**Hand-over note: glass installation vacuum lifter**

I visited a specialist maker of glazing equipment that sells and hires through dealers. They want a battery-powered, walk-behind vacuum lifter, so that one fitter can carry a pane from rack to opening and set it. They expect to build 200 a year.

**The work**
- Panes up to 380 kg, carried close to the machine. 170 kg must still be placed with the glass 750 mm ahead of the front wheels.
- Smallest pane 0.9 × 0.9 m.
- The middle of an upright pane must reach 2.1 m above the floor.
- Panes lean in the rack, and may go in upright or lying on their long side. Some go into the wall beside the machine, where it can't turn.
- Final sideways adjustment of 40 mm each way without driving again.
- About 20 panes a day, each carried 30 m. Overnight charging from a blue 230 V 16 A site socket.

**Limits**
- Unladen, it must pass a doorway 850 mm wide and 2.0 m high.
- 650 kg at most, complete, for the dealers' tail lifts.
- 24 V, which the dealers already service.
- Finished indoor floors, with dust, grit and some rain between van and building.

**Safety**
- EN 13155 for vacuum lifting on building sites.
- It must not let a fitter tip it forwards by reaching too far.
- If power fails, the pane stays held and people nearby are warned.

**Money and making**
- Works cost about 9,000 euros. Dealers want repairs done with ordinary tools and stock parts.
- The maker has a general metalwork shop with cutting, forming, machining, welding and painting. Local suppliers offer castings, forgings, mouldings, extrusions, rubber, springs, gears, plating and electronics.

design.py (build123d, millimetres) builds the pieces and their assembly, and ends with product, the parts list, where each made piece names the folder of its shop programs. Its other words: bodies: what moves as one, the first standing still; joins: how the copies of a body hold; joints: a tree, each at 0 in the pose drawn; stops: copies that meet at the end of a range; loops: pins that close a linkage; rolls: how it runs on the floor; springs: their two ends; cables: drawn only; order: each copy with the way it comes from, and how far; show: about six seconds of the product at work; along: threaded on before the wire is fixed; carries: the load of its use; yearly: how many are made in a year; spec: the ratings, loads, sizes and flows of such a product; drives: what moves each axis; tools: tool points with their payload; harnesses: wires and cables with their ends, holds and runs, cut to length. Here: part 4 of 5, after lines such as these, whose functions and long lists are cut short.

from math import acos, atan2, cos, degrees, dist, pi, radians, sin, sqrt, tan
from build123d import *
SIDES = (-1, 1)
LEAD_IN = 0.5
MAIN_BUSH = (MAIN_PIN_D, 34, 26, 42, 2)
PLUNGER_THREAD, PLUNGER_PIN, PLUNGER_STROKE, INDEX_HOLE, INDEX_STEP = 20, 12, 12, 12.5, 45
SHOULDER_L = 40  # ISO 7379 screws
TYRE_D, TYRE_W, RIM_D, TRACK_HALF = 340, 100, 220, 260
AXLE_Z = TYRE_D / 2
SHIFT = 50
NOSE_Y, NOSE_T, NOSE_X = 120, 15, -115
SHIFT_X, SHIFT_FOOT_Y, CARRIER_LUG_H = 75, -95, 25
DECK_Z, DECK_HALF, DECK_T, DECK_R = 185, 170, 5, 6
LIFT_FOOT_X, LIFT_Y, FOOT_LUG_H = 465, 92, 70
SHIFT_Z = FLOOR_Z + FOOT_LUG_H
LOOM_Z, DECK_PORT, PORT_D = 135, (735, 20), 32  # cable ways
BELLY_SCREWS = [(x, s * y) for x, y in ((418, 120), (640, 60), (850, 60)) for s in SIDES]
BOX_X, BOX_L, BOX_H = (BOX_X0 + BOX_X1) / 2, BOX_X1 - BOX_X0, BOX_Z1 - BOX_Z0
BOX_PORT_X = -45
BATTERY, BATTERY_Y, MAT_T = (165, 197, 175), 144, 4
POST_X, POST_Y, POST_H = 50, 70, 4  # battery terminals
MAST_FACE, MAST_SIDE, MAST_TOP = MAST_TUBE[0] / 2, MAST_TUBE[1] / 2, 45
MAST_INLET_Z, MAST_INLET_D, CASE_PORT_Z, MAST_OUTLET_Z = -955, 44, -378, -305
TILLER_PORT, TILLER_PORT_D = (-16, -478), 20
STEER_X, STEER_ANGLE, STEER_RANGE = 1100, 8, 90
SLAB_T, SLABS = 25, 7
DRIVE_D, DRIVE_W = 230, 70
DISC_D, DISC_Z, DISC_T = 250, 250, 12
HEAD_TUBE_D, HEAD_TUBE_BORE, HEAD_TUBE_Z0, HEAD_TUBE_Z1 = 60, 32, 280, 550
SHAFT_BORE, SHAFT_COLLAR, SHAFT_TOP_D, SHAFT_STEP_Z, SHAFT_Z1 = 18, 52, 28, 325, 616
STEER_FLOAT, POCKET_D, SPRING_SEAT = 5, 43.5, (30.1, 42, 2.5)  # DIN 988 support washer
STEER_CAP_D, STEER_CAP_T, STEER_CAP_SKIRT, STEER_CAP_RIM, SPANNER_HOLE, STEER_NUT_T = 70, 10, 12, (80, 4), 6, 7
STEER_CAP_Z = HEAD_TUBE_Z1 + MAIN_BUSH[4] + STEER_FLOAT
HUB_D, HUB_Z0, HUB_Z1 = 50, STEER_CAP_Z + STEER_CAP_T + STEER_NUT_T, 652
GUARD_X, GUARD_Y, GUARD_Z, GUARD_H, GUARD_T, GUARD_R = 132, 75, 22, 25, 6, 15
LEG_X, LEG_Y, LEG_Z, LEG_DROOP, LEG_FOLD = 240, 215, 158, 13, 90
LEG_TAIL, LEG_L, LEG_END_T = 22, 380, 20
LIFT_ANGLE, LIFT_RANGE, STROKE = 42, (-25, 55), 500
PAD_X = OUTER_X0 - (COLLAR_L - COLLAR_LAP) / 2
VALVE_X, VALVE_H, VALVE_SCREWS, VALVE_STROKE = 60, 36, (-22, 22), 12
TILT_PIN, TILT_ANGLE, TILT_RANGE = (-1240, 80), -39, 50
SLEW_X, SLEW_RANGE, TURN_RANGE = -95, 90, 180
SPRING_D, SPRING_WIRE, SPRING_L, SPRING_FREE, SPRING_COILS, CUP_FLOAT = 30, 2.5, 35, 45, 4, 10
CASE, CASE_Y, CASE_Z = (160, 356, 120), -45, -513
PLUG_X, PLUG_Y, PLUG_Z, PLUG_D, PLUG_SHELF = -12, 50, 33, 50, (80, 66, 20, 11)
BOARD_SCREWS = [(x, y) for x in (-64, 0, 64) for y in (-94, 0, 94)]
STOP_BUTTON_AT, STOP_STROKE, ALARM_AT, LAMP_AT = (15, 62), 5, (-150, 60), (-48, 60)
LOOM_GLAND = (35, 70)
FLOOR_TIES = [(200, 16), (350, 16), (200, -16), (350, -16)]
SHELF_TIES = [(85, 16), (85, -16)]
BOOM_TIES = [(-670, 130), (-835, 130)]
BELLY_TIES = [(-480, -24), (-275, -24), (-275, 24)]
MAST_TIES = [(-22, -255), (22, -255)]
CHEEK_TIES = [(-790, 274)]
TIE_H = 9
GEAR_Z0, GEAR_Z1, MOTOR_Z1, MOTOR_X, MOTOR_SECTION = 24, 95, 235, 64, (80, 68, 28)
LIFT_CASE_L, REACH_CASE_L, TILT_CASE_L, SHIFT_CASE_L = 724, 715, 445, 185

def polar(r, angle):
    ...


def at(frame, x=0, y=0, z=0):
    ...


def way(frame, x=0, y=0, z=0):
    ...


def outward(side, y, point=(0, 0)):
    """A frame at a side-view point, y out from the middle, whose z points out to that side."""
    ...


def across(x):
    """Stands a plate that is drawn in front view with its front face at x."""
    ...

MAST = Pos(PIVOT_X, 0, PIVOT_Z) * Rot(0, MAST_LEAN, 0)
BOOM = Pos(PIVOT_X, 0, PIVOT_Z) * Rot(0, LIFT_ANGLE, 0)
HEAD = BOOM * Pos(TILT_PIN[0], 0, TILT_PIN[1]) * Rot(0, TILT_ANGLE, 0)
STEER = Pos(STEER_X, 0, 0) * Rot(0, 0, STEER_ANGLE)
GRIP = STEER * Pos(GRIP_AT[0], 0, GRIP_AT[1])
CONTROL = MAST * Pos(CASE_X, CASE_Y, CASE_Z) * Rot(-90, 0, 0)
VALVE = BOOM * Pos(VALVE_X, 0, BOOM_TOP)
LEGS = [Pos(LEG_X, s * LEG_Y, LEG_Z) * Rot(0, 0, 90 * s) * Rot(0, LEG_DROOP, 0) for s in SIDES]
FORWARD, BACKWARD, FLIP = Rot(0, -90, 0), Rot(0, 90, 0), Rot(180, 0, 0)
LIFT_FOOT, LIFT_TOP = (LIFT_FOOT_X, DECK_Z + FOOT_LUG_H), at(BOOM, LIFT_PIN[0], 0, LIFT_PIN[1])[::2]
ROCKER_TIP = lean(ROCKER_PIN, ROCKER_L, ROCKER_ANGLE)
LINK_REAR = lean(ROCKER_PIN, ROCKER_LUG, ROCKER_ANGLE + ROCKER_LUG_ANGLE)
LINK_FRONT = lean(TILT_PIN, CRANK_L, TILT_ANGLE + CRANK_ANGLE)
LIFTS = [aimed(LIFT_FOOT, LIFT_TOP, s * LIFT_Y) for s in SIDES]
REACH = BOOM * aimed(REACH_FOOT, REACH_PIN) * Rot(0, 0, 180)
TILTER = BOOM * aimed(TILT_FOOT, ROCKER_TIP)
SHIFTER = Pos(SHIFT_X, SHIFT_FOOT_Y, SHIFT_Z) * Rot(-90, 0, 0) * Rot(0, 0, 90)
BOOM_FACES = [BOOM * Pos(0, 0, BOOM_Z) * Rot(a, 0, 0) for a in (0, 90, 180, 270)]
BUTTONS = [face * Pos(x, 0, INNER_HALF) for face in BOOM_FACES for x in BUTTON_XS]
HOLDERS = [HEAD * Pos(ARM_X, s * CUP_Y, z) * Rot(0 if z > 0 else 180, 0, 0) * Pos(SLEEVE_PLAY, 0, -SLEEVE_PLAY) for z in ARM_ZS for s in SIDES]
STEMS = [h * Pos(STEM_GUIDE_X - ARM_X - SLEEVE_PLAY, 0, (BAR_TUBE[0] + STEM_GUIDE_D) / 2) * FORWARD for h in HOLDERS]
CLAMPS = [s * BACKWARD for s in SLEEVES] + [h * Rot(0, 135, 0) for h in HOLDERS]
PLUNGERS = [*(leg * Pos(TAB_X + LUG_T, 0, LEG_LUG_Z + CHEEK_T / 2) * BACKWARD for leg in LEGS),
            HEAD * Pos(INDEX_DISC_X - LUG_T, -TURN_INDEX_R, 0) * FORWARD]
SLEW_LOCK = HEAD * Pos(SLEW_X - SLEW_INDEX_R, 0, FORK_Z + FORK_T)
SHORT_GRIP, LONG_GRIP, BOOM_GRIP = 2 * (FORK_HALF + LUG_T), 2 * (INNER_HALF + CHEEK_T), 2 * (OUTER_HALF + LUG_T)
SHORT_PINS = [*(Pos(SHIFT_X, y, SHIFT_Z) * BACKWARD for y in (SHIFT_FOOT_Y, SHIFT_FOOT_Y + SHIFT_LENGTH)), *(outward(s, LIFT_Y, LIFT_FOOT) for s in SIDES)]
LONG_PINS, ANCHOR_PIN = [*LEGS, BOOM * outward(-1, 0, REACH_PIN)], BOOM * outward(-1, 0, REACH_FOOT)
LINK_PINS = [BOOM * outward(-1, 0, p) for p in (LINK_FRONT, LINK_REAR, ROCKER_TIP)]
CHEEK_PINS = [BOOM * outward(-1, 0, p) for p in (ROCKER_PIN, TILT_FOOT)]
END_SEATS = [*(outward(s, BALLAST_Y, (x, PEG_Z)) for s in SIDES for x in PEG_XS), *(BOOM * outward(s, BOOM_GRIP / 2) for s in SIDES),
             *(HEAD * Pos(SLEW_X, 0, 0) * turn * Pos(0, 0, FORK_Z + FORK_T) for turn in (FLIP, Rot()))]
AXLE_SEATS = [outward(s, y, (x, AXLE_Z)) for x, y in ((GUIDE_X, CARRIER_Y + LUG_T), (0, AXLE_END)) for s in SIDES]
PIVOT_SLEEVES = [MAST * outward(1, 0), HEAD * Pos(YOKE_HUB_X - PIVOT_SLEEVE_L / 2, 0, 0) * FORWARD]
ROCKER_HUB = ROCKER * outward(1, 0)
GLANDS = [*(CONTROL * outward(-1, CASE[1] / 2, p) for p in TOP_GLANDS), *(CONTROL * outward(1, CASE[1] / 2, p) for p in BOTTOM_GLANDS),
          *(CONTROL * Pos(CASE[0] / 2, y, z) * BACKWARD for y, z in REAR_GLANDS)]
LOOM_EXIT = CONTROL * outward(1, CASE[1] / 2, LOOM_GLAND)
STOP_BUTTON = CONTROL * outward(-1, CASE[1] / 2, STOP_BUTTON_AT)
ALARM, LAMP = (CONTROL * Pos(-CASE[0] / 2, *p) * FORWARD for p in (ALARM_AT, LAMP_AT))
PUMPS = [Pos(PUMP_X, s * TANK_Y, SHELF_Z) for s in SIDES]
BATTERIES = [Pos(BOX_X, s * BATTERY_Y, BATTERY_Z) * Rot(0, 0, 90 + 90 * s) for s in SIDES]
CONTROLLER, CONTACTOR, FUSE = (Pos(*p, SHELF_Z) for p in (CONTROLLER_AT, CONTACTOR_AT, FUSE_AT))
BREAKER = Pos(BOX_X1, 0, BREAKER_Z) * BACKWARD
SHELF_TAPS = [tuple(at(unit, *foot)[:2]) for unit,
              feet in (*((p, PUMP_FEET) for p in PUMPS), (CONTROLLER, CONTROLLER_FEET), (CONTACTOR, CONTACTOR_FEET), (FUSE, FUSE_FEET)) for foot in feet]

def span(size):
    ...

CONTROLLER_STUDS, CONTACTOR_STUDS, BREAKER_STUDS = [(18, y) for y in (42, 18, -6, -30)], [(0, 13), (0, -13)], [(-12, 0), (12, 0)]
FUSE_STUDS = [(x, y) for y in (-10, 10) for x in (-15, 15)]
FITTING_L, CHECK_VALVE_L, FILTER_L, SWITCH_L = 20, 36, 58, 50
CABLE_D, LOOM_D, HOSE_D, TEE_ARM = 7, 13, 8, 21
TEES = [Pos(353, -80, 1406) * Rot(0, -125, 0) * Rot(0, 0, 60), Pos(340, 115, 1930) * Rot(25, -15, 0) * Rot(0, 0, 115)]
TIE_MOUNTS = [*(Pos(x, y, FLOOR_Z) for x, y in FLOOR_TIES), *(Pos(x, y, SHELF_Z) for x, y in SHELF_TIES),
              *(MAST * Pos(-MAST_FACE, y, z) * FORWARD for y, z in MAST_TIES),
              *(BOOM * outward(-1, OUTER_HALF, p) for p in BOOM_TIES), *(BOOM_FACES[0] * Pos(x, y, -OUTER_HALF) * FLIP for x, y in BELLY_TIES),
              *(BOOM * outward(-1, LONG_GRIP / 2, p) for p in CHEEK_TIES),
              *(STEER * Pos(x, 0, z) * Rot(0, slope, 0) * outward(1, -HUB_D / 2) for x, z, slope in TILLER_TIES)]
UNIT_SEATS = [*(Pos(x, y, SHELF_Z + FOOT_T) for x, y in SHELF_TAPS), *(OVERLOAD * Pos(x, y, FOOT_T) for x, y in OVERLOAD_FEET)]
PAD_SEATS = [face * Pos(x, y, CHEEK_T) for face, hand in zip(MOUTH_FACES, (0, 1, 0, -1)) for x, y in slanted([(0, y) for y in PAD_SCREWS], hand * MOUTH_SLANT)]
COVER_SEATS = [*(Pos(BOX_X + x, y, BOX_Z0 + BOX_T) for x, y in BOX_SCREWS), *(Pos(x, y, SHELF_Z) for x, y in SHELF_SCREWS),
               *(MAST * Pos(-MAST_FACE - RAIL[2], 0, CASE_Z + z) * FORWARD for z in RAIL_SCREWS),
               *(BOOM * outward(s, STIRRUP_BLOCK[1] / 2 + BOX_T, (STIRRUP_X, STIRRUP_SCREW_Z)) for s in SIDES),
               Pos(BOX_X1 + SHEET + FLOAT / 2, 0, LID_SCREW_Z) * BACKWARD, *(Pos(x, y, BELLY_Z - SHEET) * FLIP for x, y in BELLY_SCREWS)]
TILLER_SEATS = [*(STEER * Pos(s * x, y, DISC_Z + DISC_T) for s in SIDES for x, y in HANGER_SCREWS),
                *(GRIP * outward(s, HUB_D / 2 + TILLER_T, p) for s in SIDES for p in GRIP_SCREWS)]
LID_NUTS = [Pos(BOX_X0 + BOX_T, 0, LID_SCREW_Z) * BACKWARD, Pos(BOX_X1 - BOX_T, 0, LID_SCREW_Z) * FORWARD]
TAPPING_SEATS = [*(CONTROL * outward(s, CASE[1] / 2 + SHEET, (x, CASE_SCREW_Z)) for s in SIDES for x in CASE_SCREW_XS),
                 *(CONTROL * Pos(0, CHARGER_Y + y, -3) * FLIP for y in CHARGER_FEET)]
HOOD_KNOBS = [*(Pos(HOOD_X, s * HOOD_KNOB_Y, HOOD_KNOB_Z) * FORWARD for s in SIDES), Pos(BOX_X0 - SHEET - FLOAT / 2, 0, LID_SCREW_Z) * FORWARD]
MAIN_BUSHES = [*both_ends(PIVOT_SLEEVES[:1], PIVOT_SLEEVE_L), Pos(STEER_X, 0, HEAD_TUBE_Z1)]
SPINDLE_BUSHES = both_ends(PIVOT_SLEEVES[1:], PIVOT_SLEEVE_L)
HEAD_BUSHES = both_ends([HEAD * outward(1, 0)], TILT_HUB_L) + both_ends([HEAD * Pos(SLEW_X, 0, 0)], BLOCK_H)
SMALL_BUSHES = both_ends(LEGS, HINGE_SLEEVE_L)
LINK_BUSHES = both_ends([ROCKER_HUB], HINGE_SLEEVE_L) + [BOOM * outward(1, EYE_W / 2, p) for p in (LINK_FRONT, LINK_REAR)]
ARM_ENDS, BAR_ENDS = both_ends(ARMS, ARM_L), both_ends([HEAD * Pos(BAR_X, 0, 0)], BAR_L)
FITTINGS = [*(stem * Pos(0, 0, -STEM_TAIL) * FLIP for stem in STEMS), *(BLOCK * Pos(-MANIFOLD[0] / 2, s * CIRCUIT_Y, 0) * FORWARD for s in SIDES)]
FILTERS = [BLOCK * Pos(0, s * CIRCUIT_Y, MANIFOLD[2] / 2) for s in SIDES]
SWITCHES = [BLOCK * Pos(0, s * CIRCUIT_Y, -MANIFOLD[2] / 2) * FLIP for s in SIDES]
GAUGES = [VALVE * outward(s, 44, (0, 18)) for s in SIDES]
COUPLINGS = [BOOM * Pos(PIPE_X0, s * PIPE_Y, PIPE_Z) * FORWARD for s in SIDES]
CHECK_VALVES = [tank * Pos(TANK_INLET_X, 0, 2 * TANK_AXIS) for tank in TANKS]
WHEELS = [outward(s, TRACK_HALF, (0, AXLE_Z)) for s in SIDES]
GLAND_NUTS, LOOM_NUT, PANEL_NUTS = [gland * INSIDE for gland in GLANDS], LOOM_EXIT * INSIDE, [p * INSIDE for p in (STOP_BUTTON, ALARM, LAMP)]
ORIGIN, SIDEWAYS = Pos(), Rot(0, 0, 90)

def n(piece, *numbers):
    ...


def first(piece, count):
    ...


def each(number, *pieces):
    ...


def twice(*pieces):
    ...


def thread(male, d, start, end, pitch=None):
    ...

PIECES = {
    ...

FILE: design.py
    **{piece: {"bought": name} for piece, name in {
        "Pin clip": "DIN6799 12", "Pin washer": "ISO7089 M16", "Stem washer": "ISO7089 M16", "Stem nut": "ISO10511 M16x1.5", "Magnet": "MAGNET 20x5",
        "End bolt": "ISO4017 M12x25", "Axle bolt": "ISO4017 M10x25", "Keeper bolt": "ISO4017 M8x12", "Set screw": "ISO4026 M6x10",
        "Spindle nut": "ISO10511 M20x1.5",
        "Manifold screw": "ISO4762 M6x40", "Manifold washer": "ISO7089 M6", "Valve screw": "ISO4762 M5x40", "Saddle screw": "ISO7380 M5x25",
        "Tie screw": "ISO7380 M5x8", "Pad screw": "ISO7380 M8x16", "Unit screw": "ISO7380 M5x8",
        "Cover screw": "ISO7380 M6x12", "Foot screw": "ISO7380 M6x16", "Tiller screw": "ISO7380 M6x20", "Board screw": "ISO7380 M3x6",
        "Standoff": "STANDOFF M3x12", "Tapping screw": "TAPPING 4.2x9.5"}.items()},
}
PIECES["Steering shaft"]["threads"] = [thread(True, MAIN_BUSH[0], (0, 0, STEER_CAP_Z - 2), (0, 0, HUB_Z0 - LEAD_IN), 1.5)]
PIECES["Steering cap"]["threads"] = [thread(False, MAIN_BUSH[0], (0, 0, 0), (0, 0, STEER_CAP_T), 1.5)]

HANDS = {1: "left", 2: "right"}
CUPS = (1, 2, 3, 4)
BASE_TIES = range(1, len(FLOOR_TIES + SHELF_TIES + MAST_TIES) + 1)
OUTER_TIES = range(BASE_TIES.stop, BASE_TIES.stop + len(BOOM_TIES + BELLY_TIES))
INNER_TIES = range(OUTER_TIES.stop, OUTER_TIES.stop + len(CHEEK_TIES))
STEERED_TIES = range(INNER_TIES.stop, len(TIE_MOUNTS) + 1)
BELLY_FIXINGS = range(len(COVER_SEATS) + 1)[-len(BELLY_SCREWS):]

BODIES = {
    "axle": [*each(1, "Axle", "Guide rod", "Shift rod"), *twice("Carrier", "Carrier lug"), *each(2, "Short pin", "Pin clip"),
             *[c for k in (1, 2, 3, 4) for c in each(k, "Wheel spacer", "Wheel bearing inner", "Axle washer", "Axle bolt")]],
    "chassis": [*each(1, "Floor plate", "Front plate", "Riser", "Bulkhead", "Deck", "Mast", "Mast cap", "Pivot sleeve", "Neck top", "Neck bottom", "Neck end",
                      "Head tube", "Stop pin", "Shift drive",
                      "Battery tray", "Box front", "Box rear", "Hood ledge", "Battery lid", "Breaker", "Hood", "Shelf", "Traction controller", "Contactor",
                      "Fuse holder", "Steering bush", "Load spring", "Belly cover", "Mast plug", "Inlet grommet", "Lamp",
                      "Manifold", "Control box", "Control lid", "Lid gasket", "Box rail", "Charger roof", "Plug holder", "Control board", "Charger",
                      "Mains plug", "Stop switch", "Breaker bezel", "Loom nut",
                      "Alarm", "Overload switch", "Remote", "Loom gland", "Deck grommet", "Tray grommet", "Mast grommet", "Tiller grommet", "Box grommet"),
                *twice("Nose plate", "Leg plate", "Deck rib", "Neck side", "Leg quadrant", "Leg lug", "Axle bush", "Guide bush", "Battery mat", "Battery",
                       "Battery strap", "Hood side", "Mudguard", "Tank",
                       "Check valve", "Pump", "Long pin", "Filter", "Vacuum switch", "Manifold screw", "Manifold washer", "Magnet", "Lid nut"),
                *first("Main bush", len(MAIN_BUSHES)), *first("Panel nut", len(PANEL_NUTS)),
                *first("Filler", 4), *first("Foot lug", 6), *first("Peg", 4), *first("Ballast slab", 2 * SLABS), *first("End washer", 4), *first("End bolt", 4),
                *first("Hood knob", 3),
                *first("Foot screw", 4), *n("Short pin", 1, 3, 4), *n("Pin clip", 1, 3, 4, 5, 6), *n("Hose fitting", 5, 6),
                *first("Standoff", len(BOARD_SCREWS)), *first("Board screw", len(BOARD_SCREWS)), *first("Gland", len(GLANDS)), *first("Gland nut", len(GLANDS)),
                *n("Tie mount", *BASE_TIES), *n("Tie screw", *BASE_TIES), *first("Unit screw", len(UNIT_SEATS)), *first("Cover screw", 10),
                *n("Cover screw", 13, *BELLY_FIXINGS), *first("Tapping screw", 6)],
    "steering": [*each(1, "Steering shaft", "Steering disc", "Spring seat", "Steering cap", "Steering nut", "Drive unit", "Tiller hub", "Tiller head",
                       "Belly button", "Tiller key", "Cable bush"), *twice("Tiller button"),
                 *twice("Guard half", "Guard hanger", "Set screw", "Tiller plate", "Throttle"), *first("Tiller rung", 3), *n("Axle bolt", 5, 6, 7, 8),
                 *first("Tiller screw", 8),
                 *n("Tie mount", *STEERED_TIES), *n("Tie screw", *STEERED_TIES)],
    "drive wheel": ["Drive wheel-1"],
    "boom": [*each(1, "Outer boom", "Boom plug", "Hoist eye", "Main pin", "Telescope drive", "Telescope tube", "Anchor pin", "Hand valve", "Pipe saddle"),
             *twice("Pivot cheek", "Lift boss", "Lift ear", "Ear cap", "Anchor spacer", "Gauge", "Vacuum pipe", "Pipe coupling", "Valve screw", "Saddle screw"),
             *twice("Collar plate", "Collar side", "Slide pad", "Side pad", "Pad shim", "Side shim"), *first("Pad screw", len(PAD_SEATS)),
             *each(1, "Stirrup block", "Stirrup"), *n("Cover screw", 11, 12),
             *n("End washer", 5, 6), *n("End bolt", 5, 6), *n("Shoulder screw", 3, 4), "Pin clip-8", *n("Tie mount", *OUTER_TIES),
             *n("Tie screw", *OUTER_TIES)],
    "valve knob": ["Valve knob-1"],
    "stop button": ["Stop mushroom-1"],
    "inner boom": [*each(1, "Inner boom", "Telescope rod", "Tilt pin"),
                   *twice("Head cheek", "Keeper", "Keeper bolt", "Hose tee", "Eye spacer", "Tilt spacer", "Cheek pin"),
                   *first("Slide button", len(BUTTONS)), *first("Button shim", len(BUTTONS)),
                   "Long pin-3", *n("Pin washer", 4, 5), *n("Pin clip", 7, 12, 13), *n("End bolt", 9, 10), *n("Tie mount", *INNER_TIES),
                   *n("Tie screw", *INNER_TIES)],
    "tilt case": each(1, "Tilt drive", "Tilt tube"),
    "tilt rod": ["Tilt rod-1"],
    "rocker": [*twice("Rocker plate"), "Rocker hub-1", *n("Link bush", 1, 2), *n("Link pin", 2, 3), *n("Pin washer", 2, 3), *n("Pin clip", 10, 11)],
    "link": ["Tilt link-1", *n("Link bush", 3, 4)],
    "knuckle": [*each(1, "Slew block", "Tilt hub", "Slew sector"), *twice("Crank plate"), *first("Head bush", 4), *each(1, "Link pin", "Pin washer"),
                "Pin clip-9"],
    "fork": [*each(1, "Fork face", "Slew pin", "Spindle", "Spindle washer", "Spindle nut"), *twice("Fork plate"), *n("End washer", 7, 8), *n("End bolt", 7, 8),
             *each(1, "Spindle boss", "Slew plunger body")],
    "slew plunger": ["Slew plunger pin-1"],
    "yoke": [*each(1, "Yoke bar", "Centre sleeve", "Yoke hub", "Index disc"), *twice("Bar plug", "Arm sleeve", "Cross arm", "Spindle bush"), "Plunger body-3",
             *first("Clamp boss", 6), *first("Clamp knob", 6),
             *[c for k in CUPS for c in each(k, "Arm plug", "Cup holder", "Stem guide", "Cup spring")]],
    "rotation plunger": ["Plunger pin-3"],
    **{f"cup {k}": each(k, "Cup stem", "Stem washer", "Stem nut", "Cup plate", "Cup pad", "Hose fitting") for k in CUPS},
}
for k, hand in HANDS.items():
    BODIES |= {f"{hand} wheel": [*each(k, "Rim", "Tyre", "Hub cap"), *n("Wheel bearing outer", 2 * k - 1, 2 * k)],
               f"{hand} leg": [*each(k, "Leg", "Hinge sleeve", "Leg end", "Latch tab", "Shoulder screw", "Plunger body"), *n("Small bush", 2 * k - 1, 2 * k)],
               f"{hand} roller": n("Roller", k), f"{hand} plunger": n("Plunger pin", k),
               f"{hand} lift case": each(k, "Lift drive", "Lift tube"), f"{hand} lift rod": n("Lift rod", k)}


def joined(how, base, *others):
    return [[other, base, how] for other in others]


# All welds are MIG fillets or plug welds, made in jigs before coating.
# Bolts, screws, plungers and the steering nut get medium threadlocker, and vacuum threads get sealant; neither is listed
JOINS = [
    *joined("weld", "Floor plate-1", *twice("Nose plate", "Leg plate", "Foot lug"), *first("Filler", 4), *each(1, "Bulkhead", "Deck", "Mast")),
    *joined("weld", "Deck-1", "Mast-1", "Riser-1", *n("Foot lug", 3, 4, 5, 6), *twice("Leg plate")),
    *joined("weld", "Front plate-1", *twice("Nose plate")),
    *joined("weld", "Mast-1", *each(1, "Mast cap", "Pivot sleeve", "Neck top", "Neck bottom"), *twice("Neck side")),
    *joined("weld", "Neck bottom-1", *each(1, "Head tube", "Stop pin", "Neck end"), *twice("Neck side")),
    *joined("weld", "Neck top-1", *each(1, "Head tube", "Neck end"), *twice("Neck side")),
    *joined("weld", "Carrier-2", *twice("Carrier lug")),
    *joined("weld", "Battery tray-1", "Box front-1", "Box rear-1"), ["Hood ledge-1", "Box front-1", "weld"],
    ["Steering shaft-1", "Steering disc-1", "weld"], ["Guard half-1", "Guard half-2", "weld"],
    *joined("weld", "Outer boom-1", *twice("Pivot cheek", "Lift boss", "Lift ear", "Ear cap", "Collar plate", "Collar side"),
            *each(1, "Hoist eye", "Stirrup block")),
    *joined("weld", "Inner boom-1", *twice("Head cheek")),
    *joined("weld", "Rocker hub-1", *twice("Rocker plate")),
    *joined("weld", "Tilt hub-1", *twice("Crank plate")),
    *joined("weld", "Slew block-1", *twice("Crank plate"), "Slew sector-1"),
    *joined("weld", "Fork face-1", *twice("Fork plate"), "Spindle boss-1"), *joined("press", "Spindle-1", "Fork face-1", "Spindle boss-1"),
    *joined("weld", "Yoke hub-1", "Yoke bar-1", "Centre sleeve-1", "Index disc-1"), ["Centre sleeve-1", "Yoke bar-1", "weld"],
    *joined("weld", "Control box-1", *each(1, "Box rail", "Charger roof", "Plug holder")),
    *joined("press", "Head tube-1", "Steering bush-1", "Main bush-3"), ["Cable bush-1", "Tiller hub-1", "press"],
    *joined("press", "Pivot sleeve-1", *n("Main bush", 1, 2)), *joined("press", "Yoke hub-1", *twice("Spindle bush")),
    *joined("press", "Tilt hub-1", *n("Head bush", 1, 2)), *joined("press", "Slew block-1", *n("Head bush", 3, 4)),
    *joined("press", "Rocker hub-1", *n("Link bush", 1, 2)), *joined("press", "Tilt link-1", *n("Link bush", 3, 4)),
    *joined("press", "Inner boom-1", *first("Slide button", len(BUTTONS))), ["Boom plug-1", "Outer boom-1", "press"],
    *joined("press", "Yoke bar-1", *twice("Bar plug")), ["Lid nut-1", "Box front-1", "weld"], ["Lid nut-2", "Box rear-1", "weld"],
    *joined("press", "Control box-1", *first("Standoff", len(BOARD_SCREWS))),
    *joined("glue", "Remote-1", *twice("Magnet")), *joined("magnet", "Mast-1", *twice("Magnet")),
    ["Lid gasket-1", "Control lid-1", "glue"], ["Mains plug-1", "Plug holder-1", "rests"],
]
for k in HANDS:
    both = (2 * k - 1, 2 * k)
    JOINS += [*joined("weld", f"Neck side-{k}", *n("Peg", *both)),
              *joined("weld", f"Leg plate-{k}", *each(k, "Leg quadrant", "Leg lug"), *n("Filler", k, k + 2)),
              *joined("weld", f"Nose plate-{k}", *n("Filler", k, k + 2), "Riser-1"),
              *joined("weld", f"Deck rib-{k}", *each(1, "Floor plate", "Bulkhead", "Mast")),
              *joined("weld", f"Leg-{k}", *each(k, "Hinge sleeve", "Leg end", "Latch tab")), *joined("weld", f"Hood side-{k}", "Hood-1", f"Mudguard-{k}"),
              [*each(k, "Guard hanger", "Guard half"), "weld"], *joined("weld", f"Tiller plate-{k}", "Tiller hub-1", *first("Tiller rung", 3)),
              *joined("weld", f"Arm sleeve-{k}", *each(k, "Cross arm", "Clamp boss")), [*each(k, "Ear cap", "Lift ear"), "weld"],
              *joined("weld", f"Collar side-{k}", *twice("Collar plate")), [*each(k, "Hub cap", "Rim"), "press"],
              *joined("press", f"Nose plate-{k}", *each(k, "Axle bush", "Guide bush")), *joined("press", f"Rim-{k}", *n("Wheel bearing outer", *both)),
              *joined("press", f"Hinge sleeve-{k}", *n("Small bush", *both)), *joined("press", f"Cross arm-{k}", *n("Arm plug", *both)),
              *joined("crimp", f"Vacuum pipe-{k}", "Hand valve-1", f"Pipe coupling-{k}"),
              *joined("tie", f"Battery strap-{k}", f"Battery-{k}", "Battery tray-1"), [f"Battery mat-{k}", "Battery tray-1", "glue"]]
for k in CUPS:
    JOINS += joined("weld", f"Cup holder-{k}", f"Stem guide-{k}", f"Clamp boss-{k + 2}")


def joint(name, kind, on, moves, frame, travel=None, **words):
    """A hinge about, or a slide along, the z of a frame."""
    return {"name": name, "type": kind, "on": on, "moves": moves, "at": at(frame), "axis": way(frame, z=1), **({"range": list(travel)} if travel else {}),
            **words}


def stops(name, travel, *between):
    return [{"joint": name, "at": end, "between": list(between)} for end in travel]


def loop(a, b, frame):
    return {"between": [a, b], "at": at(frame), "axis": [0, 1, 0]}


LIFT_TRAVEL = [a - LIFT_ANGLE for a in LIFT_RANGE]
TILT_TRAVEL = [s * TILT_RANGE - TILT_ANGLE for s in SIDES]
STEER_TRAVEL = [s * STEER_RANGE - STEER_ANGLE for s in SIDES]
PULL = (0, PLUNGER_STROKE)
LOCKS = [*[(f"{hand} lock", f"{hand} leg", f"{hand} plunger", PLUNGERS[k - 1], each(k, "Plunger pin", "Plunger body")) for k, hand in HANDS.items()],
         ("slew lock", "fork", "slew plunger", SLEW_LOCK, each(1, "Slew plunger pin", "Slew plunger body")),
         ("rotation lock", "yoke", "rotation plunger", PLUNGERS[2], each(3, "Plunger pin", "Plunger body"))]

JOINTS = [
    # On the floor only the nose moves over, and the machine yaws 2.6 degrees about its rear wheel
    joint("side shift", "slide", "axle", "chassis", outward(1, 0, (0, AXLE_Z)), span(2 * SHIFT)),
    joint("steering", "turn-slide", "chassis", "steering", STEER * Pos(0, 0, HEAD_TUBE_Z0), range={"turn": STEER_TRAVEL, "slide": [-STEER_FLOAT, 0]},
          holds_by="hand"),
    joint("travel", "hinge", "steering", "drive wheel", STEER * outward(1, 0, (0, DRIVE_D / 2))),
    joint("lift", "hinge", "chassis", "boom", BOOM * outward(1, 0), LIFT_TRAVEL),
    joint("telescope", "slide", "boom", "inner boom", BOOM_FACES[0] * Pos(PAD_X, 0, 0) * FORWARD, (0, STROKE)),
    joint("tilt", "hinge", "inner boom", "knuckle", HEAD * outward(1, 0), TILT_TRAVEL),
    joint("slew", "hinge", "knuckle", "fork", HEAD * Pos(SLEW_X, 0, 0), span(2 * SLEW_RANGE), after={"slew lock": PLUNGER_STROKE},
          holds_by=["Slew plunger pin-1", "Slew sector-1"]),
    joint("rotation", "hinge", "fork", "yoke", PIVOT_SLEEVES[1], span(2 * TURN_RANGE), after={"rotation lock": PLUNGER_STROKE},
          holds_by=["Plunger pin-3", "Fork face-1"]),
    joint("rocker", "hinge", "inner boom", "rocker", ROCKER_HUB),
    joint("link", "hinge", "rocker", "link", BOOM * outward(1, 0, LINK_REAR)),
    joint("tilt foot", "hinge", "inner boom", "tilt case", TILTER * outward(1, 0)),
    joint("tilt stroke", "slide", "tilt case", "tilt rod", TILTER * Pos(0, 0, TILT_CASE_L)),
    joint("vacuum valve", "slide", "boom", "valve knob", VALVE * Pos(40, 0, 27) * BACKWARD, (0, VALVE_STROKE), holds_by=["Valve knob-1", "Hand valve-1"]),
    joint("emergency stop", "slide", "chassis", "stop button", STOP_BUTTON, (-STOP_STROKE, 0), holds_by=["Stop mushroom-1", "Stop switch-1"]),
]
STOPS = [*stops("side shift", [-SHIFT], "Axle bush-1", "Carrier-1"), *stops("side shift", [SHIFT], "Axle bush-2", "Carrier-2"),
         *stops("steering.slide", [0], "Steering shaft-1", "Steering bush-1"), *stops("steering.slide", [-STEER_FLOAT], "Steering cap-1", "Main bush-3"),
         *stops("steering.turn", STEER_TRAVEL, "Steering disc-1", "Stop pin-1"), *stops("emergency stop", (-STOP_STROKE, 0), "Stop mushroom-1", "Stop switch-1")]
LOOPS = [loop("link", "knuckle", BOOM * outward(1, 0, LINK_FRONT)), loop("tilt rod", "rocker", BOOM * outward(1, 0, ROCKER_TIP))]
for (k, hand), s, leg, lift, wheel in zip(HANDS.items(), SIDES, LEGS, LIFTS, WHEELS):
    fold = sorted((0, -s * LEG_FOLD))
    JOINTS += [joint(f"{hand} wheel", "hinge", "axle", f"{hand} wheel", outward(1, s * TRACK_HALF, (0, AXLE_Z))),
               joint(f"{hand} leg", "hinge", "chassis", f"{hand} leg", leg, fold, after={f"{hand} lock": PLUNGER_STROKE},
                     holds_by=each(k, "Plunger pin", "Leg quadrant")),
               joint(f"{hand} roller", "hinge", f"{hand} leg", f"{hand} roller", leg * across(LEG_L + LEG_END_T + SHOULDER_L / 2)),
               joint(f"{hand} lift foot", "hinge", "chassis", f"{hand} lift case", lift * outward(1, 0)),
               joint(f"{hand} lift stroke", "slide", f"{hand} lift case", f"{hand} lift rod", lift * Pos(0, 0, LIFT_CASE_L))]
    STOPS += stops(f"{hand} leg", fold, *each(k, "Latch tab", "Leg quadrant"))
    LOOPS.append(loop(f"{hand} lift rod", "boom", outward(s, LIFT_Y, LIFT_TOP)))
for name, on, moves, frame, plunger in LOCKS:
    # The spring that holds each pin in is inside the bought plunger
    JOINTS.append(joint(name, "slide", on, moves, frame, PULL, holds_by=plunger))
    STOPS += stops(name, PULL, *plunger)
for k, stem in zip(CUPS, STEMS):
    # A cup also rocks a little on its rubber lip
    JOINTS.append(joint(f"cup {k} float", "slide", "yoke", f"cup {k}", stem, (-CUP_FLOAT, 0)))
    STOPS += stops(f"cup {k} float", [0], *each(k, "Stem washer", "Stem guide")) + stops(f"cup {k} float", [-CUP_FLOAT], *each(k, "Cup stem", "Stem guide"))


# Order of assembly

UP, DOWN, FRONT, REAR, LEFT, RIGHT = (0, 0, 1), (0, 0, -1), (-1, 0, 0), (1, 0, 0), (0, -1, 0), (0, 1, 0)
OUT = {1: LEFT, 2: RIGHT}
SHIFT_ENTRY = 32  # the side shift's rod goes through its window at this slant


def put(names, side=None, frame=ORIGIN, travel=250):
    """One step: these copies come from that side of the frame."""
    step = {"put": [names] if isinstance(names, str) else names}
    return step | {"from": way(frame, *side), "travel": travel} if side else step


def led(names, frame, *moves):
    """One step along several straight moves, from the place outward."""
    return put(names) | {"path": [way(frame, *move) for move in moves]}


def seat(piece, frames, *numbers, travel=60):
    """A step for each copy, which comes down the z of its own frame."""
    return [put(f"{piece}-{k}", UP, frames[k - 1], travel) for k in numbers or range(1, len(frames) + 1)]


def flanks(piece, frame=ORIGIN, start=0, travel=250):
    """A left and a right copy, each from its own side."""
    return [put(f"{piece}-{start + k}", OUT[k], frame, travel) for k in HANDS]


def group(name, steps, side, frame=ORIGIN, travel=400):
    return [{"group": name, "steps": steps}, put(f"@{name}", side, frame, travel)]

def pinned(piece, k, clip, washer=None):
    """A clevis pin, its washer if it has one, and its clip from the side."""
    frames, grip = {"Short pin": (SHORT_PINS, SHORT_GRIP), "Long pin": (LONG_PINS, LONG_GRIP), "Anchor pin": ([ANCHOR_PIN], BOOM_GRIP),
                    "Link pin": (LINK_PINS, SHORT_GRIP), "Cheek pin": (CHEEK_PINS, LONG_GRIP)}[piece]
    washers = [put(f"Pin washer-{washer}", DOWN, frames[k - 1], 10)] if washer else []
    return [*seat(piece, frames, k, travel=grip + 10), *washers, put(f"Pin clip-{clip}", REAR, frames[k - 1], 22)]


def bolted(kind, frames, *numbers):
    return seat(f"{kind} washer", frames, *numbers, travel=30) + seat(f"{kind} bolt", frames, *numbers, travel=30)


def tie_mounts(*numbers):
    return seat("Tie mount", TIE_MOUNTS, *numbers, travel=25) + seat("Tie screw", TIE_MOUNTS, *numbers, travel=25)


def leg_steps(k):
    leg = LEGS[k - 1]
    steps = [put(f"Leg-{k}"), put(f"Hinge sleeve-{k}", UP, leg), put(f"Leg end-{k}", REAR, leg), put(f"Latch tab-{k}", UP, leg),
             *seat("Small bush", SMALL_BUSHES, 2 * k - 1, 2 * k),
             put(f"Roller-{k}", REAR, leg), put(f"Shoulder screw-{k}", REAR, leg)]
    return [*group(f"{HANDS[k]} leg", steps, REAR, leg), *pinned("Long pin", k, 4 + k), put(each(k, "Plunger body", "Plunger pin"), REAR, leg, 60)]


def wheel_steps(k):
    inner, outer = (each(j, "Wheel bearing inner", "Wheel bearing outer") for j in (2 * k - 1, 2 * k))
    steps = [put(each(k, "Rim", "Tyre")), put(inner, OUT[3 - k]), put(f"Wheel spacer-{2 * k}", OUT[k]), put(outer, OUT[k])]
    return [put(f"Wheel spacer-{2 * k - 1}", OUT[k]), *group(f"{HANDS[k]} wheel", steps, OUT[k]), *bolted("Axle", AXLE_SEATS, 2 + k),
            put(f"Hub cap-{k}", OUT[k])]


def arm_steps(k):
    steps = [put(f"Arm sleeve-{k}"), *seat("Clamp boss", CLAMPS, k), put(f"Cross arm-{k}", FRONT, HEAD)]
    for j in (2 * k - 1, 2 * k):
        holder = [put(f"Cup holder-{j}"), put(f"Stem guide-{j}", UP, HOLDERS[j - 1]), *seat("Clamp boss", CLAMPS, j + 2)]
        steps += [*group(f"holder {j}", holder, OUT[2 - j % 2]), *seat("Clamp knob", CLAMPS, j + 2, travel=80)]
    steps += seat("Arm plug", ARM_ENDS, 2 * k - 1, 2 * k)
    return [*group(f"cross arm {k}", steps, (DOWN, UP)[k - 1], HEAD, 600), *seat("Clamp knob", CLAMPS, k, travel=80), *seat("Bar plug", BAR_ENDS, k)]


def cup_steps(k):
    return [*seat("Cup spring", STEMS, k), *seat("Cup stem", STEMS, k, travel=130), put(f"Stem washer-{k}", DOWN, STEMS[k - 1], 30),
            put(f"Stem nut-{k}", DOWN, STEMS[k - 1], 30),
            put(each(k, "Cup plate", "Cup pad"), UP, STEMS[k - 1]), *seat("Hose fitting", FITTINGS, k, travel=20)]


def pad_steps():
    """Shims and pads slide into the collar while the inner boom is still half out."""
    half_out = dict.fromkeys(["Inner boom-1", *twice("Head cheek"), *first("Button shim", len(BUTTONS)), *first("Slide button", len(BUTTONS))],
                             way(BOOM, -STROKE / 2))
    layers = [put(twice(piece), FRONT, BOOM, 120) | {"aside": half_out} for piece in ("Pad shim", "Slide pad", "Side shim", "Side pad")]
    return layers + seat("Pad screw", PAD_SEATS, travel=20)


def whole(prefix, k=1):
    return each(k, f"{prefix} drive", f"{prefix} tube", f"{prefix} rod")


ORDER = [
    # The chassis weldment. Each weldment is reamed and coated before its bushes go in; the steps leave that out
    put("Floor plate-1"), put(twice("Foot lug"), UP), put(twice("Nose plate"), UP), put("Front plate-1", FRONT), put(first("Filler", 4), UP),
    *flanks("Leg plate"),
    put("Bulkhead-1", UP), put("Mast-1", UP), *flanks("Deck rib"), put("Deck-1", UP, MAST, 1100), put("Riser-1", UP), put(n("Foot lug", 3, 4, 5, 6), UP),
    *flanks("Leg lug"), *flanks("Leg quadrant"),
    put("Pivot sleeve-1", LEFT), put("Mast cap-1", UP),
    *group("neck", [put("Head tube-1"), put("Neck bottom-1", DOWN), put("Stop pin-1", DOWN), put("Neck top-1", UP), put("Neck end-1", REAR)], REAR),
    *[step for k in HANDS for step in group(f"{HANDS[k]} neck side", [put(f"Neck side-{k}"), put(n("Peg", 2 * k - 1, 2 * k), OUT[k])], OUT[k])],
    *flanks("Axle bush"), *flanks("Guide bush"), *seat("Main bush", MAIN_BUSHES, 1, 2),
    put("Deck grommet-1", UP, travel=30), put(each(1, "Mast grommet", "Tiller grommet"), REAR, MAST, 20), *tie_mounts(*range(1, len(FLOOR_TIES) + 1)),
    put("Inlet grommet-1") | {"path": [way(MAST, -15), [-60, 0, 0], [0, 0, -150]]},
    # Side shift and front wheels
    put(each(1, "Shift drive", "Shift rod")) | {"turn": {"at": [SHIFT_X, NOSE_Y + NOSE_T / 2, SHIFT_Z - 25], "axis": [1, 0, 0], "angle": -SHIFT_ENTRY},
                                                "path": [[0, *polar(120, 180 - SHIFT_ENTRY)], [0, 0, 200]]},
    *pinned("Short pin", 1, 1),
    put(each(1, "Axle", "Guide rod"), LEFT, travel=600), put("Carrier-1", LEFT),
    *group("right carrier", [put("Carrier-2"), put(twice("Carrier lug"), LEFT)], RIGHT),
    *bolted("Axle", AXLE_SEATS, 1, 2), *pinned("Short pin", 2, 2), *wheel_steps(1), *wheel_steps(2),
    # Rear drive and tiller. The lower bush keeps the load spring in its pocket until the shaft is in
    put("Load spring-1", DOWN), put("Spring seat-1", DOWN), put("Steering bush-1", DOWN, travel=60), *seat("Main bush", MAIN_BUSHES, 3),
    *group("rear drive", [put("Steering disc-1"), put("Steering shaft-1", UP), put(each(1, "Drive unit", "Drive wheel"), DOWN),
                          put(n("Axle bolt", 5, 6, 7, 8), UP),
                          {"group": "foot guard", "steps": [put("Guard half-1"), put("Guard half-2", REAR, STEER), put(twice("Guard hanger"), UP)]},
                          led("@foot guard", STEER, (0, 0, -GUARD_Z - GUARD_H - 1), (0, -300, 0)),
                          put(first("Tiller screw", 4), UP)], DOWN, travel=700),
    led("Steering cap-1", ORIGIN, (0, 0, SHAFT_Z1 - STEER_CAP_Z + STEER_CAP_SKIRT + 1), (200, 0, 0)), put("Steering nut-1", UP, travel=90),
    put("Tiller key-1", REAR, STEER, 20),
    {"group": "tiller", "steps": [put("Tiller plate-1"), put(["Tiller hub-1", *first("Tiller rung", 3)], RIGHT, STEER), put("Tiller plate-2", RIGHT, STEER),
                                  *tie_mounts(*STEERED_TIES),
                                  put([*each(1, "Tiller head", "Belly button"), *twice("Throttle", "Tiller button")], REAR, STEER),
                                  *seat("Tiller screw", TILLER_SEATS, 5, 6, 7, 8)]},
    led("@tiller", STEER, (0, 0, SHAFT_Z1 - HUB_Z0 + 1), (300, 0, 0)), put(twice("Set screw"), REAR, STEER, 40), put("Cable bush-1", UP, travel=30),
    *leg_steps(1), *leg_steps(2),
    # Tanks and shelf
    led(twice("Tank"), ORIGIN, (-35, 0, 0), (0, 0, 300)), put(first("Foot screw", 4), DOWN, travel=40), *seat("Check valve", CHECK_VALVES),
    put("Shelf-1", UP), *seat("Cover screw", COVER_SEATS, 5, 6, 7, 8), put([*twice("Pump"), *each(1, "Traction controller", "Contactor", "Fuse holder")], UP),
    put(first("Unit screw", len(SHELF_TAPS)), UP), *tie_mounts(*BASE_TIES[len(FLOOR_TIES):]),
    # Boom
    *group("boom", [
        put("Outer boom-1"), *flanks("Pivot cheek"), *flanks("Lift boss"), *flanks("Lift ear"), put(["Hoist eye-1", *twice("Ear cap")], UP, BOOM),
        put("Collar plate-1", UP, BOOM), put(["Collar plate-2", "Stirrup block-1"], DOWN, BOOM), *flanks("Collar side"),
        *group("inner boom", [put("Inner boom-1"), *flanks("Head cheek"), *seat("Button shim", BUTTONS), *seat("Slide button", BUTTONS)], FRONT, BOOM, 1100),
        *pad_steps(),
        put("Boom plug-1", REAR, BOOM), put(whole("Telescope"), DOWN, BOOM), put([*twice("Anchor spacer"), *twice("Eye spacer")], DOWN, BOOM),
        *pinned("Anchor pin", 1, 8), *pinned("Long pin", 3, 7), put("Stirrup-1", DOWN, BOOM), *seat("Cover screw", COVER_SEATS, 11, 12),
        put("Pipe saddle-1", LEFT), put(twice("Saddle screw"), UP, BOOM), put(twice("Vacuum pipe"), REAR, BOOM, 900),
        *[led(f"Pipe coupling-{k}", BOOM, (-16, 0, 0), (0, 100 * s, 0)) for k, s in zip(HANDS, SIDES)],
        put(each(1, "Hand valve", "Valve knob"), REAR, BOOM), put(twice("Valve screw"), UP, BOOM), *seat("Gauge", GAUGES),
        *tie_mounts(*OUTER_TIES, *INNER_TIES)], UP, BOOM),
    put("Main pin-1", LEFT), *bolted("End", END_SEATS, 5, 6),
    *[put(whole("Lift", k), (-1, 0, 1), travel=60) for k in HANDS], *pinned("Short pin", 3, 3), *pinned("Short pin", 4, 4), *flanks("Shoulder screw", start=2),
    *[put(f"Ballast slab-{(k - 1) * SLABS + j}", OUT[k]) for j in range(1, SLABS + 1) for k in HANDS], *bolted("End", END_SEATS, 1, 2, 3, 4),
    *group("tilt linkage", [
        put("Tilt hub-1"), *flanks("Crank plate"), put("Slew block-1", FRONT, HEAD), put("Slew sector-1", FRONT, HEAD), *seat("Head bush", HEAD_BUSHES),
        *group("link", [put("Tilt link-1"), *seat("Link bush", LINK_BUSHES, 3, 4)], UP, HEAD), *pinned("Link pin", 1, 9, washer=1),
        *group("rocker", [put("Rocker hub-1"), *flanks("Rocker plate"), *seat("Link bush", LINK_BUSHES, 1, 2)], REAR, BOOM),
        *pinned("Link pin", 2, 10, washer=2)], FRONT, BOOM),
    put("Tilt pin-1", LEFT), *flanks("Keeper"), *flanks("End bolt", start=8), *flanks("Keeper bolt"), *pinned("Cheek pin", 1, 12, washer=4),
    put(twice("Tilt spacer"), UP, BOOM), put(whole("Tilt"), UP, BOOM), *pinned("Cheek pin", 2, 13, washer=5), *pinned("Link pin", 3, 11, washer=3),
    *group("fork", [put("Fork face-1"), put("Spindle boss-1", REAR, HEAD), put(twice("Fork plate"), REAR, HEAD), put("Spindle-1", REAR, HEAD)], FRONT, HEAD),
    put("Slew pin-1", UP, HEAD), *bolted("End", END_SEATS, 7, 8), put(each(1, "Slew plunger body", "Slew plunger pin"), UP, HEAD),
    *group("yoke", [put("Yoke bar-1"), put("Centre sleeve-1", UP, HEAD, 750), put("Yoke hub-1", REAR, HEAD), put("Index disc-1", REAR, HEAD),
                    *seat("Spindle bush", SPINDLE_BUSHES), put(each(3, "Plunger body", "Plunger pin"), FRONT, HEAD), *arm_steps(1), *arm_steps(2)],
           FRONT, HEAD),
    put("Spindle washer-1", FRONT, HEAD), put("Spindle nut-1", FRONT, HEAD), *flanks("Hose tee"), *[step for k in CUPS for step in cup_steps(k)],
    # Vacuum manifold and electrics
    *group("manifold", [put("Manifold-1"), *seat("Hose fitting", FITTINGS, 5, 6), *seat("Filter", FILTERS), *seat("Vacuum switch", SWITCHES)], REAR, MAST, 60),
    put(twice("Manifold washer"), REAR, MAST, 50), put(twice("Manifold screw"), REAR, MAST, 50),
    *group("control box", [put("Control box-1"), put("Box rail-1", REAR, MAST), put(each(1, "Charger roof", "Plug holder"), LEFT),
                           put(first("Standoff", len(BOARD_SCREWS)), RIGHT),
                           put("Control board-1", RIGHT), put(first("Board screw", len(BOARD_SCREWS)), RIGHT), put("Charger-1", LEFT),
                           *seat("Tapping screw", TAPPING_SEATS, 5, 6)], FRONT, MAST, 30),
    *seat("Cover screw", COVER_SEATS, 9, 10, travel=30), put("Box grommet-1", FRONT, MAST, 20), *seat("Gland", GLANDS, travel=25),
    put("Loom gland-1", UP, LOOM_EXIT, 25),
    *seat("Gland nut", GLAND_NUTS, travel=15), *seat("Loom nut", [LOOM_NUT], travel=15),
    put(each(1, "Stop switch", "Stop mushroom"), UP, STOP_BUTTON, 60), put("Alarm-1", UP, ALARM, 40), put("Lamp-1", UP, LAMP, 30),
    *seat("Panel nut", PANEL_NUTS, travel=36),
    led("Mains plug-1", CONTROL, (0, 0, -3), (0, -PLUG_SHELF[3] - 1, 0), (0, 0, -100)),
    *group("remote", [put("Remote-1"), put(twice("Magnet"), LEFT)], RIGHT), put("Overload switch-1", RIGHT),
    *seat("Unit screw", UNIT_SEATS, len(UNIT_SEATS) - 1, len(UNIT_SEATS), travel=20),
    # The battery box goes on over the hoses and looms
    *group("battery box", [put("Battery tray-1"), put("Box front-1", FRONT), put("Box rear-1", REAR), put("Hood ledge-1", FRONT), *seat("Lid nut", LID_NUTS),
                           put("Tray grommet-1", UP), put("Breaker-1", FRONT, travel=50), put("Breaker bezel-1", REAR)], UP),
    *seat("Cover screw", COVER_SEATS, 1, 2, 3, 4, travel=BOX_H + 30), put(twice("Battery mat"), UP), put(twice("Battery"), UP),
    put(twice("Battery strap")) | {"in_place": "threaded"},
    # Covers
    *group("control lid", [put("Control lid-1"), put("Lid gasket-1", LEFT)], RIGHT), *seat("Tapping screw", TAPPING_SEATS, 1, 2, 3, 4, travel=30),
    *group("hood", [put("Hood-1"), *flanks("Hood side"), *flanks("Mudguard")], UP), put("Battery lid-1", UP), *seat("Hood knob", HOOD_KNOBS, travel=30),
    put("Mast plug-1", RIGHT), put("Belly cover-1", DOWN, travel=40), *seat("Cover screw", COVER_SEATS, 13, *BELLY_FIXINGS, travel=30),
]

# Wiring
# Rails: B+ 24 V from two 50 Ah batteries in series, through the 70 A breaker; DRIVES from B+ through the contactor, to the traction controller;
#   +24V from DRIVES through a 30 A fuse, to the actuator relays; +24V_BAT from B+ through a 15 A fuse, for pumps, charger and +24V_AUX (3 A fuse);
#   RUN is +24V_AUX behind the stop button; +5V 1 A from the board's converter. Remote, tiller, overload switch and gauges each have a self-resetting fuse.
# Stop button (J10, panel wires): opens RUN. The contactor drops and takes the power off traction and all five actuators,
#   and the brakes fall in. The pumps run on.
# Drive motor 30 A, 55 A on a 1:12 ramp, 74 A for seconds, and its brake 1 A: traction controller, power loom. Contactor coil and traction signals: J9, base loom.
# Lift actuators, 8 A each, with their pulse switches: relays on J2 and J3, lift cables. Tilt 8 A: J5, tilt cable. Telescope 8 A: J6, telescope cable.
# Side shift 3 A: J4, base loom. Charger 8 A: J8. Each has its blade fuse on the board.
# Pumps 1.7 A each: J7, base loom. Each has its own fuse and relay, which its tank's vacuum switch works without the controller (J12, vacuum loom).
# Grip: the contacts of both gauges, on the cups' side of the valve, light the lamp and hold the alarm relay. Unless the valve is at release, lost vacuum or
#   lost power sounds the alarm, from a 9 V cell on the board if need be, and the controller will not raise the boom.
# Overload switch J13: without its signal the controller only lets the telescope run in. Tiller J11 and remote J14: each on its own cable.

def socket(ref, **words):
    """A plug on the board; its crimped contacts go into the housing after the cable is through the wall."""
    return {"board": "Control board-1", "ref": ref, "fitted_in_place": True, **words}


def end(copy, by, frame, point, out, **words):
    return {"on": copy, "by": by, "at": at(frame, *point), "out": way(frame, *out), **words}


def gland(k):
    return {"by": f"Gland-{k}", "at": at(GLANDS[k - 1], z=6), "along": way(GLANDS[k - 1], z=1)}


def mount(k, d):
    return {"tie": f"Tie mount-{k}", **fork((8.5, 0, TIE_H + d / 2 + 0.5), REAR, TIE_MOUNTS[k - 1])}


def fork(point, along, frame=ORIGIN):
    return {"at": at(frame, *point), "along": way(frame, *along)}


def via(frame, *points):
    return [at(frame, *point) for point in points]


def cable(kind, a, b, *cores, **words):
    """Cores are (net, pin at the first end, colour, amps); at the second end they count from 1."""
    return {"kind": kind, "from": a, "to": b, "cores": [[net, str(pin), str(k), colour, amps] for k, (net, pin, colour, amps) in enumerate(cores, 1)], **words}


def motor_cores(name, amps):
    return (f"{name}_A", 3, "brown", amps), (f"{name}_B", 4, "blue", amps)


def hose(a, b, colour="black"):
    return {"kind": f"{colour} PU hose 8x5", "d": HOSE_D, "from": a, "to": b}


def harness(name, after, ends, holds, runs, **words):
    return {"name": name, "after": after, "ends": ends, "holds": holds, "runs": runs, **words}


def spiral_hose(k, finish, bend, frame):
    steps, coupling, tee = 8 * COIL_TURNS, COUPLINGS[k - 1], TEES[k - 1]
    turns = [["inner boom", at(frame, *polar(COIL_D / 2, 45 * j), COIL_L * j / steps), way(frame, *polar(1, 45 * j + 90), COIL_L / COIL_TURNS / pi / COIL_D)]
             for j in range(steps + 1)]
    return {"d": HOSE_D, "finish": finish, "through": [["boom", at(coupling, z=20), way(coupling, z=1)], ["boom", bend, way(coupling, 0, SIDES[k - 1], 1.2)],
                                                       *turns,
                                                        ["inner boom", at(tee, z=-TEE_ARM), way(tee, z=1)], ["inner boom", at(tee, z=-4), way(tee, z=1)]]}


def fitting_end(k):
    return end(f"Hose fitting-{k}", "fitting", FITTINGS[k - 1], (0, 0, FITTING_L), UP)


WIRED, POWERED = f"Unit screw-{len(UNIT_SEATS)}", "Battery strap-2"  # the last steps before the battery box, and before the covers
LABEL = "numbered sleeve"
HEAVY_RED, HEAVY_BLACK = "10 mm2 red silicone", "10 mm2 black silicone"
RAMP_AMPS = 55
POST_Z, MOTOR_LEAD, STACKED = BATTERY[2] + POST_H, (MOTOR_X, 0, MOTOR_Z1), 2
COIL_D, COIL_L, COIL_TURNS = 58, 270, 7
TRACTION, CONDUIT_D = "Traction controller-1", 14
CORE_COLOURS = ("white", "brown", "green", "yellow", "grey")  # DIN 47100

HARNESSES = [
    harness("Battery link", POWERED, {"a": end("Battery-1", "ring M6", BATTERIES[0], (POST_X, POST_Y, POST_Z), RIGHT, row=UP),
                                      "b": end("Battery-2", "ring M6", BATTERIES[1], (-POST_X, POST_Y, POST_Z), RIGHT, row=UP)},
            {}, [["a", 130, "b"]], wires=[["MID", "a.1", "b.1", HEAVY_BLACK, RAMP_AMPS + 4]]),
    harness("Battery lead", POWERED, {"a": end("Battery-2", "ring M6", BATTERIES[1], (POST_X, POST_Y, POST_Z), (-0.6, 0.8, 0), row=UP),
                                      "b": end("Breaker-1", "ring M6", BREAKER, (*BREAKER_STUDS[0], -36), FRONT, row=FRONT)},
            {}, [["a", 155, [300, 8, 416], "b"]], wires=[["BAT+", "a.1", "b.1", HEAVY_RED, RAMP_AMPS + 4]]),
    harness("Contactor link", WIRED, {"a": end("Contactor-1", "ring M6", CONTACTOR, (*CONTACTOR_STUDS[1], 61), FRONT, row=UP),
                                      "b": end(TRACTION, "ring M5", CONTROLLER, (*CONTROLLER_STUDS[0], 39), FRONT, row=UP)},
            {}, [["a", 105, [-104, 12, 286], "b"]], wires=[["DRIVES", "a.1", "b.1", HEAVY_RED, RAMP_AMPS]]),
    harness("Fuse link", WIRED, {"a": end("Contactor-1", "ring M6", CONTACTOR, (*CONTACTOR_STUDS[1], 61 + STACKED), (-0.8, 0.6, 0), row=UP),
                                 "b": end("Fuse holder-1", "ring M5", FUSE, (*FUSE_STUDS[0], 21), (-0.8, -0.6, 0), row=UP)},
            {}, [["a", 80, "b"]], wires=[["DRIVES", "a.1", "b.1", "6 mm2 red silicone", 21]]),
    harness("Standby link", WIRED, {"a": end("Contactor-1", "ring M6", CONTACTOR, (*CONTACTOR_STUDS[0], 61), RIGHT, row=UP),
                                 "b": end("Fuse holder-1", "ring M5", FUSE, (*FUSE_STUDS[2], 21), FRONT, row=UP)},
            {}, [["a", 105, [-92, 112, 290], "b"]], wires=[["B+", "a.1", "b.1", "6 mm2 red silicone", 8]]),
    harness("Power loom", WIRED,
            {"minus": end("Battery-1", "ring M6", BATTERIES[0], (-POST_X, POST_Y, POST_Z), RIGHT, row=UP, after=POWERED),
             "breaker": end("Breaker-1", "ring M6", BREAKER, (*BREAKER_STUDS[1], -36), REAR, row=FRONT, after=POWERED),
             "contactor": end("Contactor-1", "ring M6", CONTACTOR, (*CONTACTOR_STUDS[0], 61 + STACKED), REAR, row=UP),
             **{name: end(TRACTION, "ring M5", CONTROLLER, (*stud, 39), REAR, row=UP) for name, stud in zip(("return", "m1", "m2"), CONTROLLER_STUDS[1:])},
             "brake": end(TRACTION, "Mini-Fit 2x1", CONTROLLER, (-18, -30, 36), UP, row=REAR),
             "motor": end("Drive unit-1", "lead", STEER, (0, 0, DISC_Z), UP,
                          pins={str(k + 1): at(STEER, *polar(3.5, 90 * (0, 2, 1, 3)[k]), DISC_Z) for k in range(4)})},
            {"box": fork((BOX_X + BOX_PORT_X, 0, 262), UP), "low": fork((150, -16, 170), UP), "fan": fork((35, -18, 254), REAR), "shelf": mount(6, 15),
             "front": mount(3, 10), "rear": mount(4, 10)},
            [["minus", 205, [236, -8, 395], "box"], ["breaker", 150, [322, 0, 300], [270, 0, 305], "box"], ["box", 220, [236, 0, 165], [195, -8, 135], "low"],
             {"via": ["low", 120, [140, -16, 228], "shelf", 60, "fan"], "cover": "ties"},
             ["fan", 155, [-8, 0, 285], [-22, 48, 298], "contactor"], ["fan", 80, "return"], ["fan", 105, [0, -35, 285], "m1"],
             ["fan", 140, [5, -35, 292], [-12, -75, 292], "m2"],
             ["fan", 185, [-20, -45, 305], [-65, -75, 312], "brake"],
             {"via": ["low", 110, [162, -16, 120], "front", 150, "rear", 1705, [465, -16, 120], [700, -4, 122],
                      *via(MAST, (-75, 0, MAST_INLET_Z - 10), (-10, 0, -920), (10, 0, -800), (10, 0, -380), (30, 0, -320), (75, 0, MAST_OUTLET_Z)),
                      [STEER_X + 8, 0, 700], [STEER_X, 0, HUB_Z1], [STEER_X, 0, 450], "motor"], "cover": "braid"}],
            wires=[["GND", "minus.1", "return.1", HEAVY_BLACK, RAMP_AMPS + 4], ["B+", "breaker.1", "contactor.1", HEAVY_RED, RAMP_AMPS + 4],
                   ["M1", "m1.1", "motor.1", "6 mm2 red silicone", 30], ["M2", "m2.1", "motor.2", "6 mm2 blue silicone", 30],
                   ["BRAKE+", "brake.1", "motor.3", "0.75 mm2 white flex", 1], ["BRAKE-", "brake.2", "motor.4", "0.75 mm2 brown flex", 1]]),
    harness("Base loom", WIRED,
            {"supply": socket("J1"), "j4": socket("J4", keyed=LABEL), "j7": socket("J7", keyed=LABEL), "j9": socket("J9", keyed=LABEL),
             "fuse": end("Fuse holder-1", "ring M5", FUSE, (*FUSE_STUDS[1], 21), (0.8, -0.6, 0), row=UP),
             "live": end("Fuse holder-1", "ring M5", FUSE, (*FUSE_STUDS[3], 21), (0.8, -0.6, 0), row=UP),
             "return": end(TRACTION, "ring M5", CONTROLLER, (*CONTROLLER_STUDS[1], 39 + STACKED), (0.6, 0.8, 0), row=UP),
             "signals": end(TRACTION, "Micro-Fit 2x2", CONTROLLER, (-18, 10, 36), UP, row=REAR),
             "coil": end("Contactor-1", "spade 4.8", CONTACTOR, (21, -14, 14), REAR, row=RIGHT, pitch=9),
             **{f"pump{k}": end(f"Pump-{k}", "lead", PUMPS[k - 1], (-45, 0, 53), UP) for k in HANDS},
             "shift": end("Shift drive-1", "lead", SHIFTER, (20, -25, 47), LEFT)},
            {"box": fork((LOOM_GLAND[0], 130, LOOM_GLAND[1]), RIGHT, CONTROL), "gland": {"by": "Loom gland-1", **fork((0, 0, 6), UP, LOOM_EXIT)},
             "rear": mount(2, LOOM_D), "front": mount(1, LOOM_D), "shelf": mount(5, LOOM_D), "fan": fork((35, 20, 254), REAR)},
            [*[[plug, length, at(CONTROL, x, y, 66), "box"]
               for plug, length, x, y in (("supply", 120, 14, 52), ("j4", 75, 40, 100), ("j7", 125, 42, 52), ("j9", 150, 22, 28))],
             {"via": ["box", 55, "gland", 665, [*DECK_PORT, DECK_Z], [680, 22, 112], [465, 16, 118], "rear", 150, "front", 225, [150, 16, 140], [140, 16, 228],
                      "shelf", 60, "fan"], "cover": "braid"},
             ["front", 155, [150, 2, 108], [128, -40, 125], "shift"], ["fan", 130, [-15, 40, 262], [-20, 70, 258], "fuse"], ["fan", 100, "return"],
             ["fan", 150, [-12, 40, 270], [-18, 80, 266], "live"],
             ["fan", 180, [-20, 5, 290], [-65, -30, 305], "signals"], ["fan", 75, "coil"],
             ["fan", 165, [14, 10, 285], [12, -45, 318], "pump1"], ["fan", 125, [12, 28, 285], [8, 55, 312], "pump2"]],
            wires=[*[["+24V", f"supply.{pin}", "fuse.1", "2.5 mm2 red flex", 10.5] for pin in (2, 3)],
                   *[["GND", f"supply.{pin}", "return.1", "2.5 mm2 black flex", 10.5] for pin in (5, 6)],
                   ["+24V_BAT", "supply.1", "live.1", "2.5 mm2 yellow flex", 8],
                   ["SHIFT_A", "j4.3", "shift.1", "0.75 mm2 brown", 3], ["SHIFT_B", "j4.4", "shift.2", "0.75 mm2 blue", 3],
                   *[wire for k, lead in zip(HANDS, "AB") for wire in ([f"PUMP_{lead}", f"j7.{k + 2}", f"pump{k}.1", "0.5 mm2 orange", 1.7],
                           ["GND", f"j7.{k}", f"pump{k}.2", "0.5 mm2 black", 1.7])],
                   *[[net, f"j9.{pin}", to, f"0.5 mm2 {colour}", amps] for pin, (net, to, colour, amps) in enumerate((
                       ("RUN", "signals.1", "red", 0.2), ("THROTTLE", "signals.2", "white", 0.01), ("BELLY", "signals.3", "grey", 0.01),
                       ("GND", "signals.4", "black", 0.01),
                       ("RUN", "coil.1", "red", 0.3), ("COIL", "coil.2", "violet", 0.3)), 1)]]),
    *[harness(f"{hand.title()} lift cable", WIRED,
              {"board": socket(f"J{k + 1}", keyed=LABEL), "motor": end(f"Lift drive-{k}", "lead", LIFTS[k - 1], (MOTOR_X + 41, 0, 170), REAR)},
              {"gland": gland(2 * k + 1)},
              [["board", 130, at(CONTROL, x, 112, 66), "gland", 275, [loop_x, s * 22, 315], [loop_x - 45, s * 75, 325], "motor"]],
              cables=[cable("4x1 flexible cable", "board", "motor", *motor_cores(f"LIFT_{hand[0].upper()}", 8), (f"PULSE_{hand[0].upper()}", 1, "white", 0.01),
                            ("GND", 2, "black", 0.01), d=CABLE_D)])
      for (k, hand), s, x, loop_x in zip(HANDS.items(), SIDES, (-46, -6), (700, 715))],
    harness("Telescope cable", WIRED, {"board": socket("J6", keyed=LABEL), "motor": end("Telescope drive-1", "lead", REACH, MOTOR_LEAD, UP)},
            {"gland": gland(2), "mast": mount(8, CONDUIT_D), "boom": mount(13, CONDUIT_D)},
            [["board", 130, at(CONTROL, 48, -112, 68), "gland", 83, "mast"],
             {"via": ["mast", 555, *via(MAST, (-92, 28, -80), (-90, 24, 20)), *via(BOOM, (-96, 24, 55), (-125, 24, 92)), "boom"], "cover": "conduit 10"},
             ["boom", 305, *via(BOOM, (-400, 42, 75), (-432, 30, 25)), "motor"]],
            cables=[cable("2x1 flexible cable", "board", "motor", *motor_cores("REACH", 8), d=CABLE_D)]),
    harness("Tilt cable", WIRED, {"board": socket("J5", keyed=LABEL), "motor": end("Tilt drive-1", "lead", TILTER, MOTOR_LEAD, UP)},
            {"gland": gland(1), **{name: mount(k, CONDUIT_D)
                                   for name, k in (("mast", 7), ("boom", 12), ("rear", 11), ("middle", 9), ("mouth", 10), ("cheek", 14))}},
            [["board", 160, *via(CONTROL, (22, -98, 62), (50, -128, 36)), "gland", 83, "mast"],
             {"via": ["mast", 570, *via(MAST, (-92, -28, -80), (-90, -24, 20)), *via(BOOM, (-96, -24, 55), (-125, -24, 92)), "boom", 208, "rear", 205,
                      at(BOOM, -580, -52, 104), "middle", 167, "mouth",
                      660, *via(BOOM, (-980, -64, 130), (-1080, -64, 200), (-980, -62, 274)), "cheek"], "cover": "conduit 10"},
             ["cheek", 175, at(BOOM, -745, -58, 312), at(BOOM, -740, -25, 350), "motor"]],
            cables=[cable("2x1 flexible cable", "board", "motor", *motor_cores("TILT", 8), d=CABLE_D)]),
    harness("Tiller cable", WIRED, {"board": socket("J11"), "head": end("Tiller head-1", "lead", GRIP, (-46, 0, -8), FRONT)},
            {"low": mount(15, 5.2), "high": mount(16, 5.2)},
            [["board", 805, *via(CONTROL, (-15, -110, 52), (30, -140, 52), (80, CASE_Z - CASE_PORT_Z, 39)),
              *via(MAST, (0, -10, -420), (40, -16, -472), (MAST_FACE, *TILLER_PORT)),
              [1110, -50, 552], [1230, -50, 540], [1290, 0, 570], "low", 155, "high", 185, at(STEER, 275, 0, 930), "head"]],
            cables=[cable("5x0.25 flexible cable", "board", "head",
                          *[(net, pin, colour, 0.01) for pin, (net, colour) in enumerate(zip(("TILLER_FEED", "GND", "THROTTLE", "BELLY", "ENABLE"), CORE_COLOURS),
                                  1)])]),
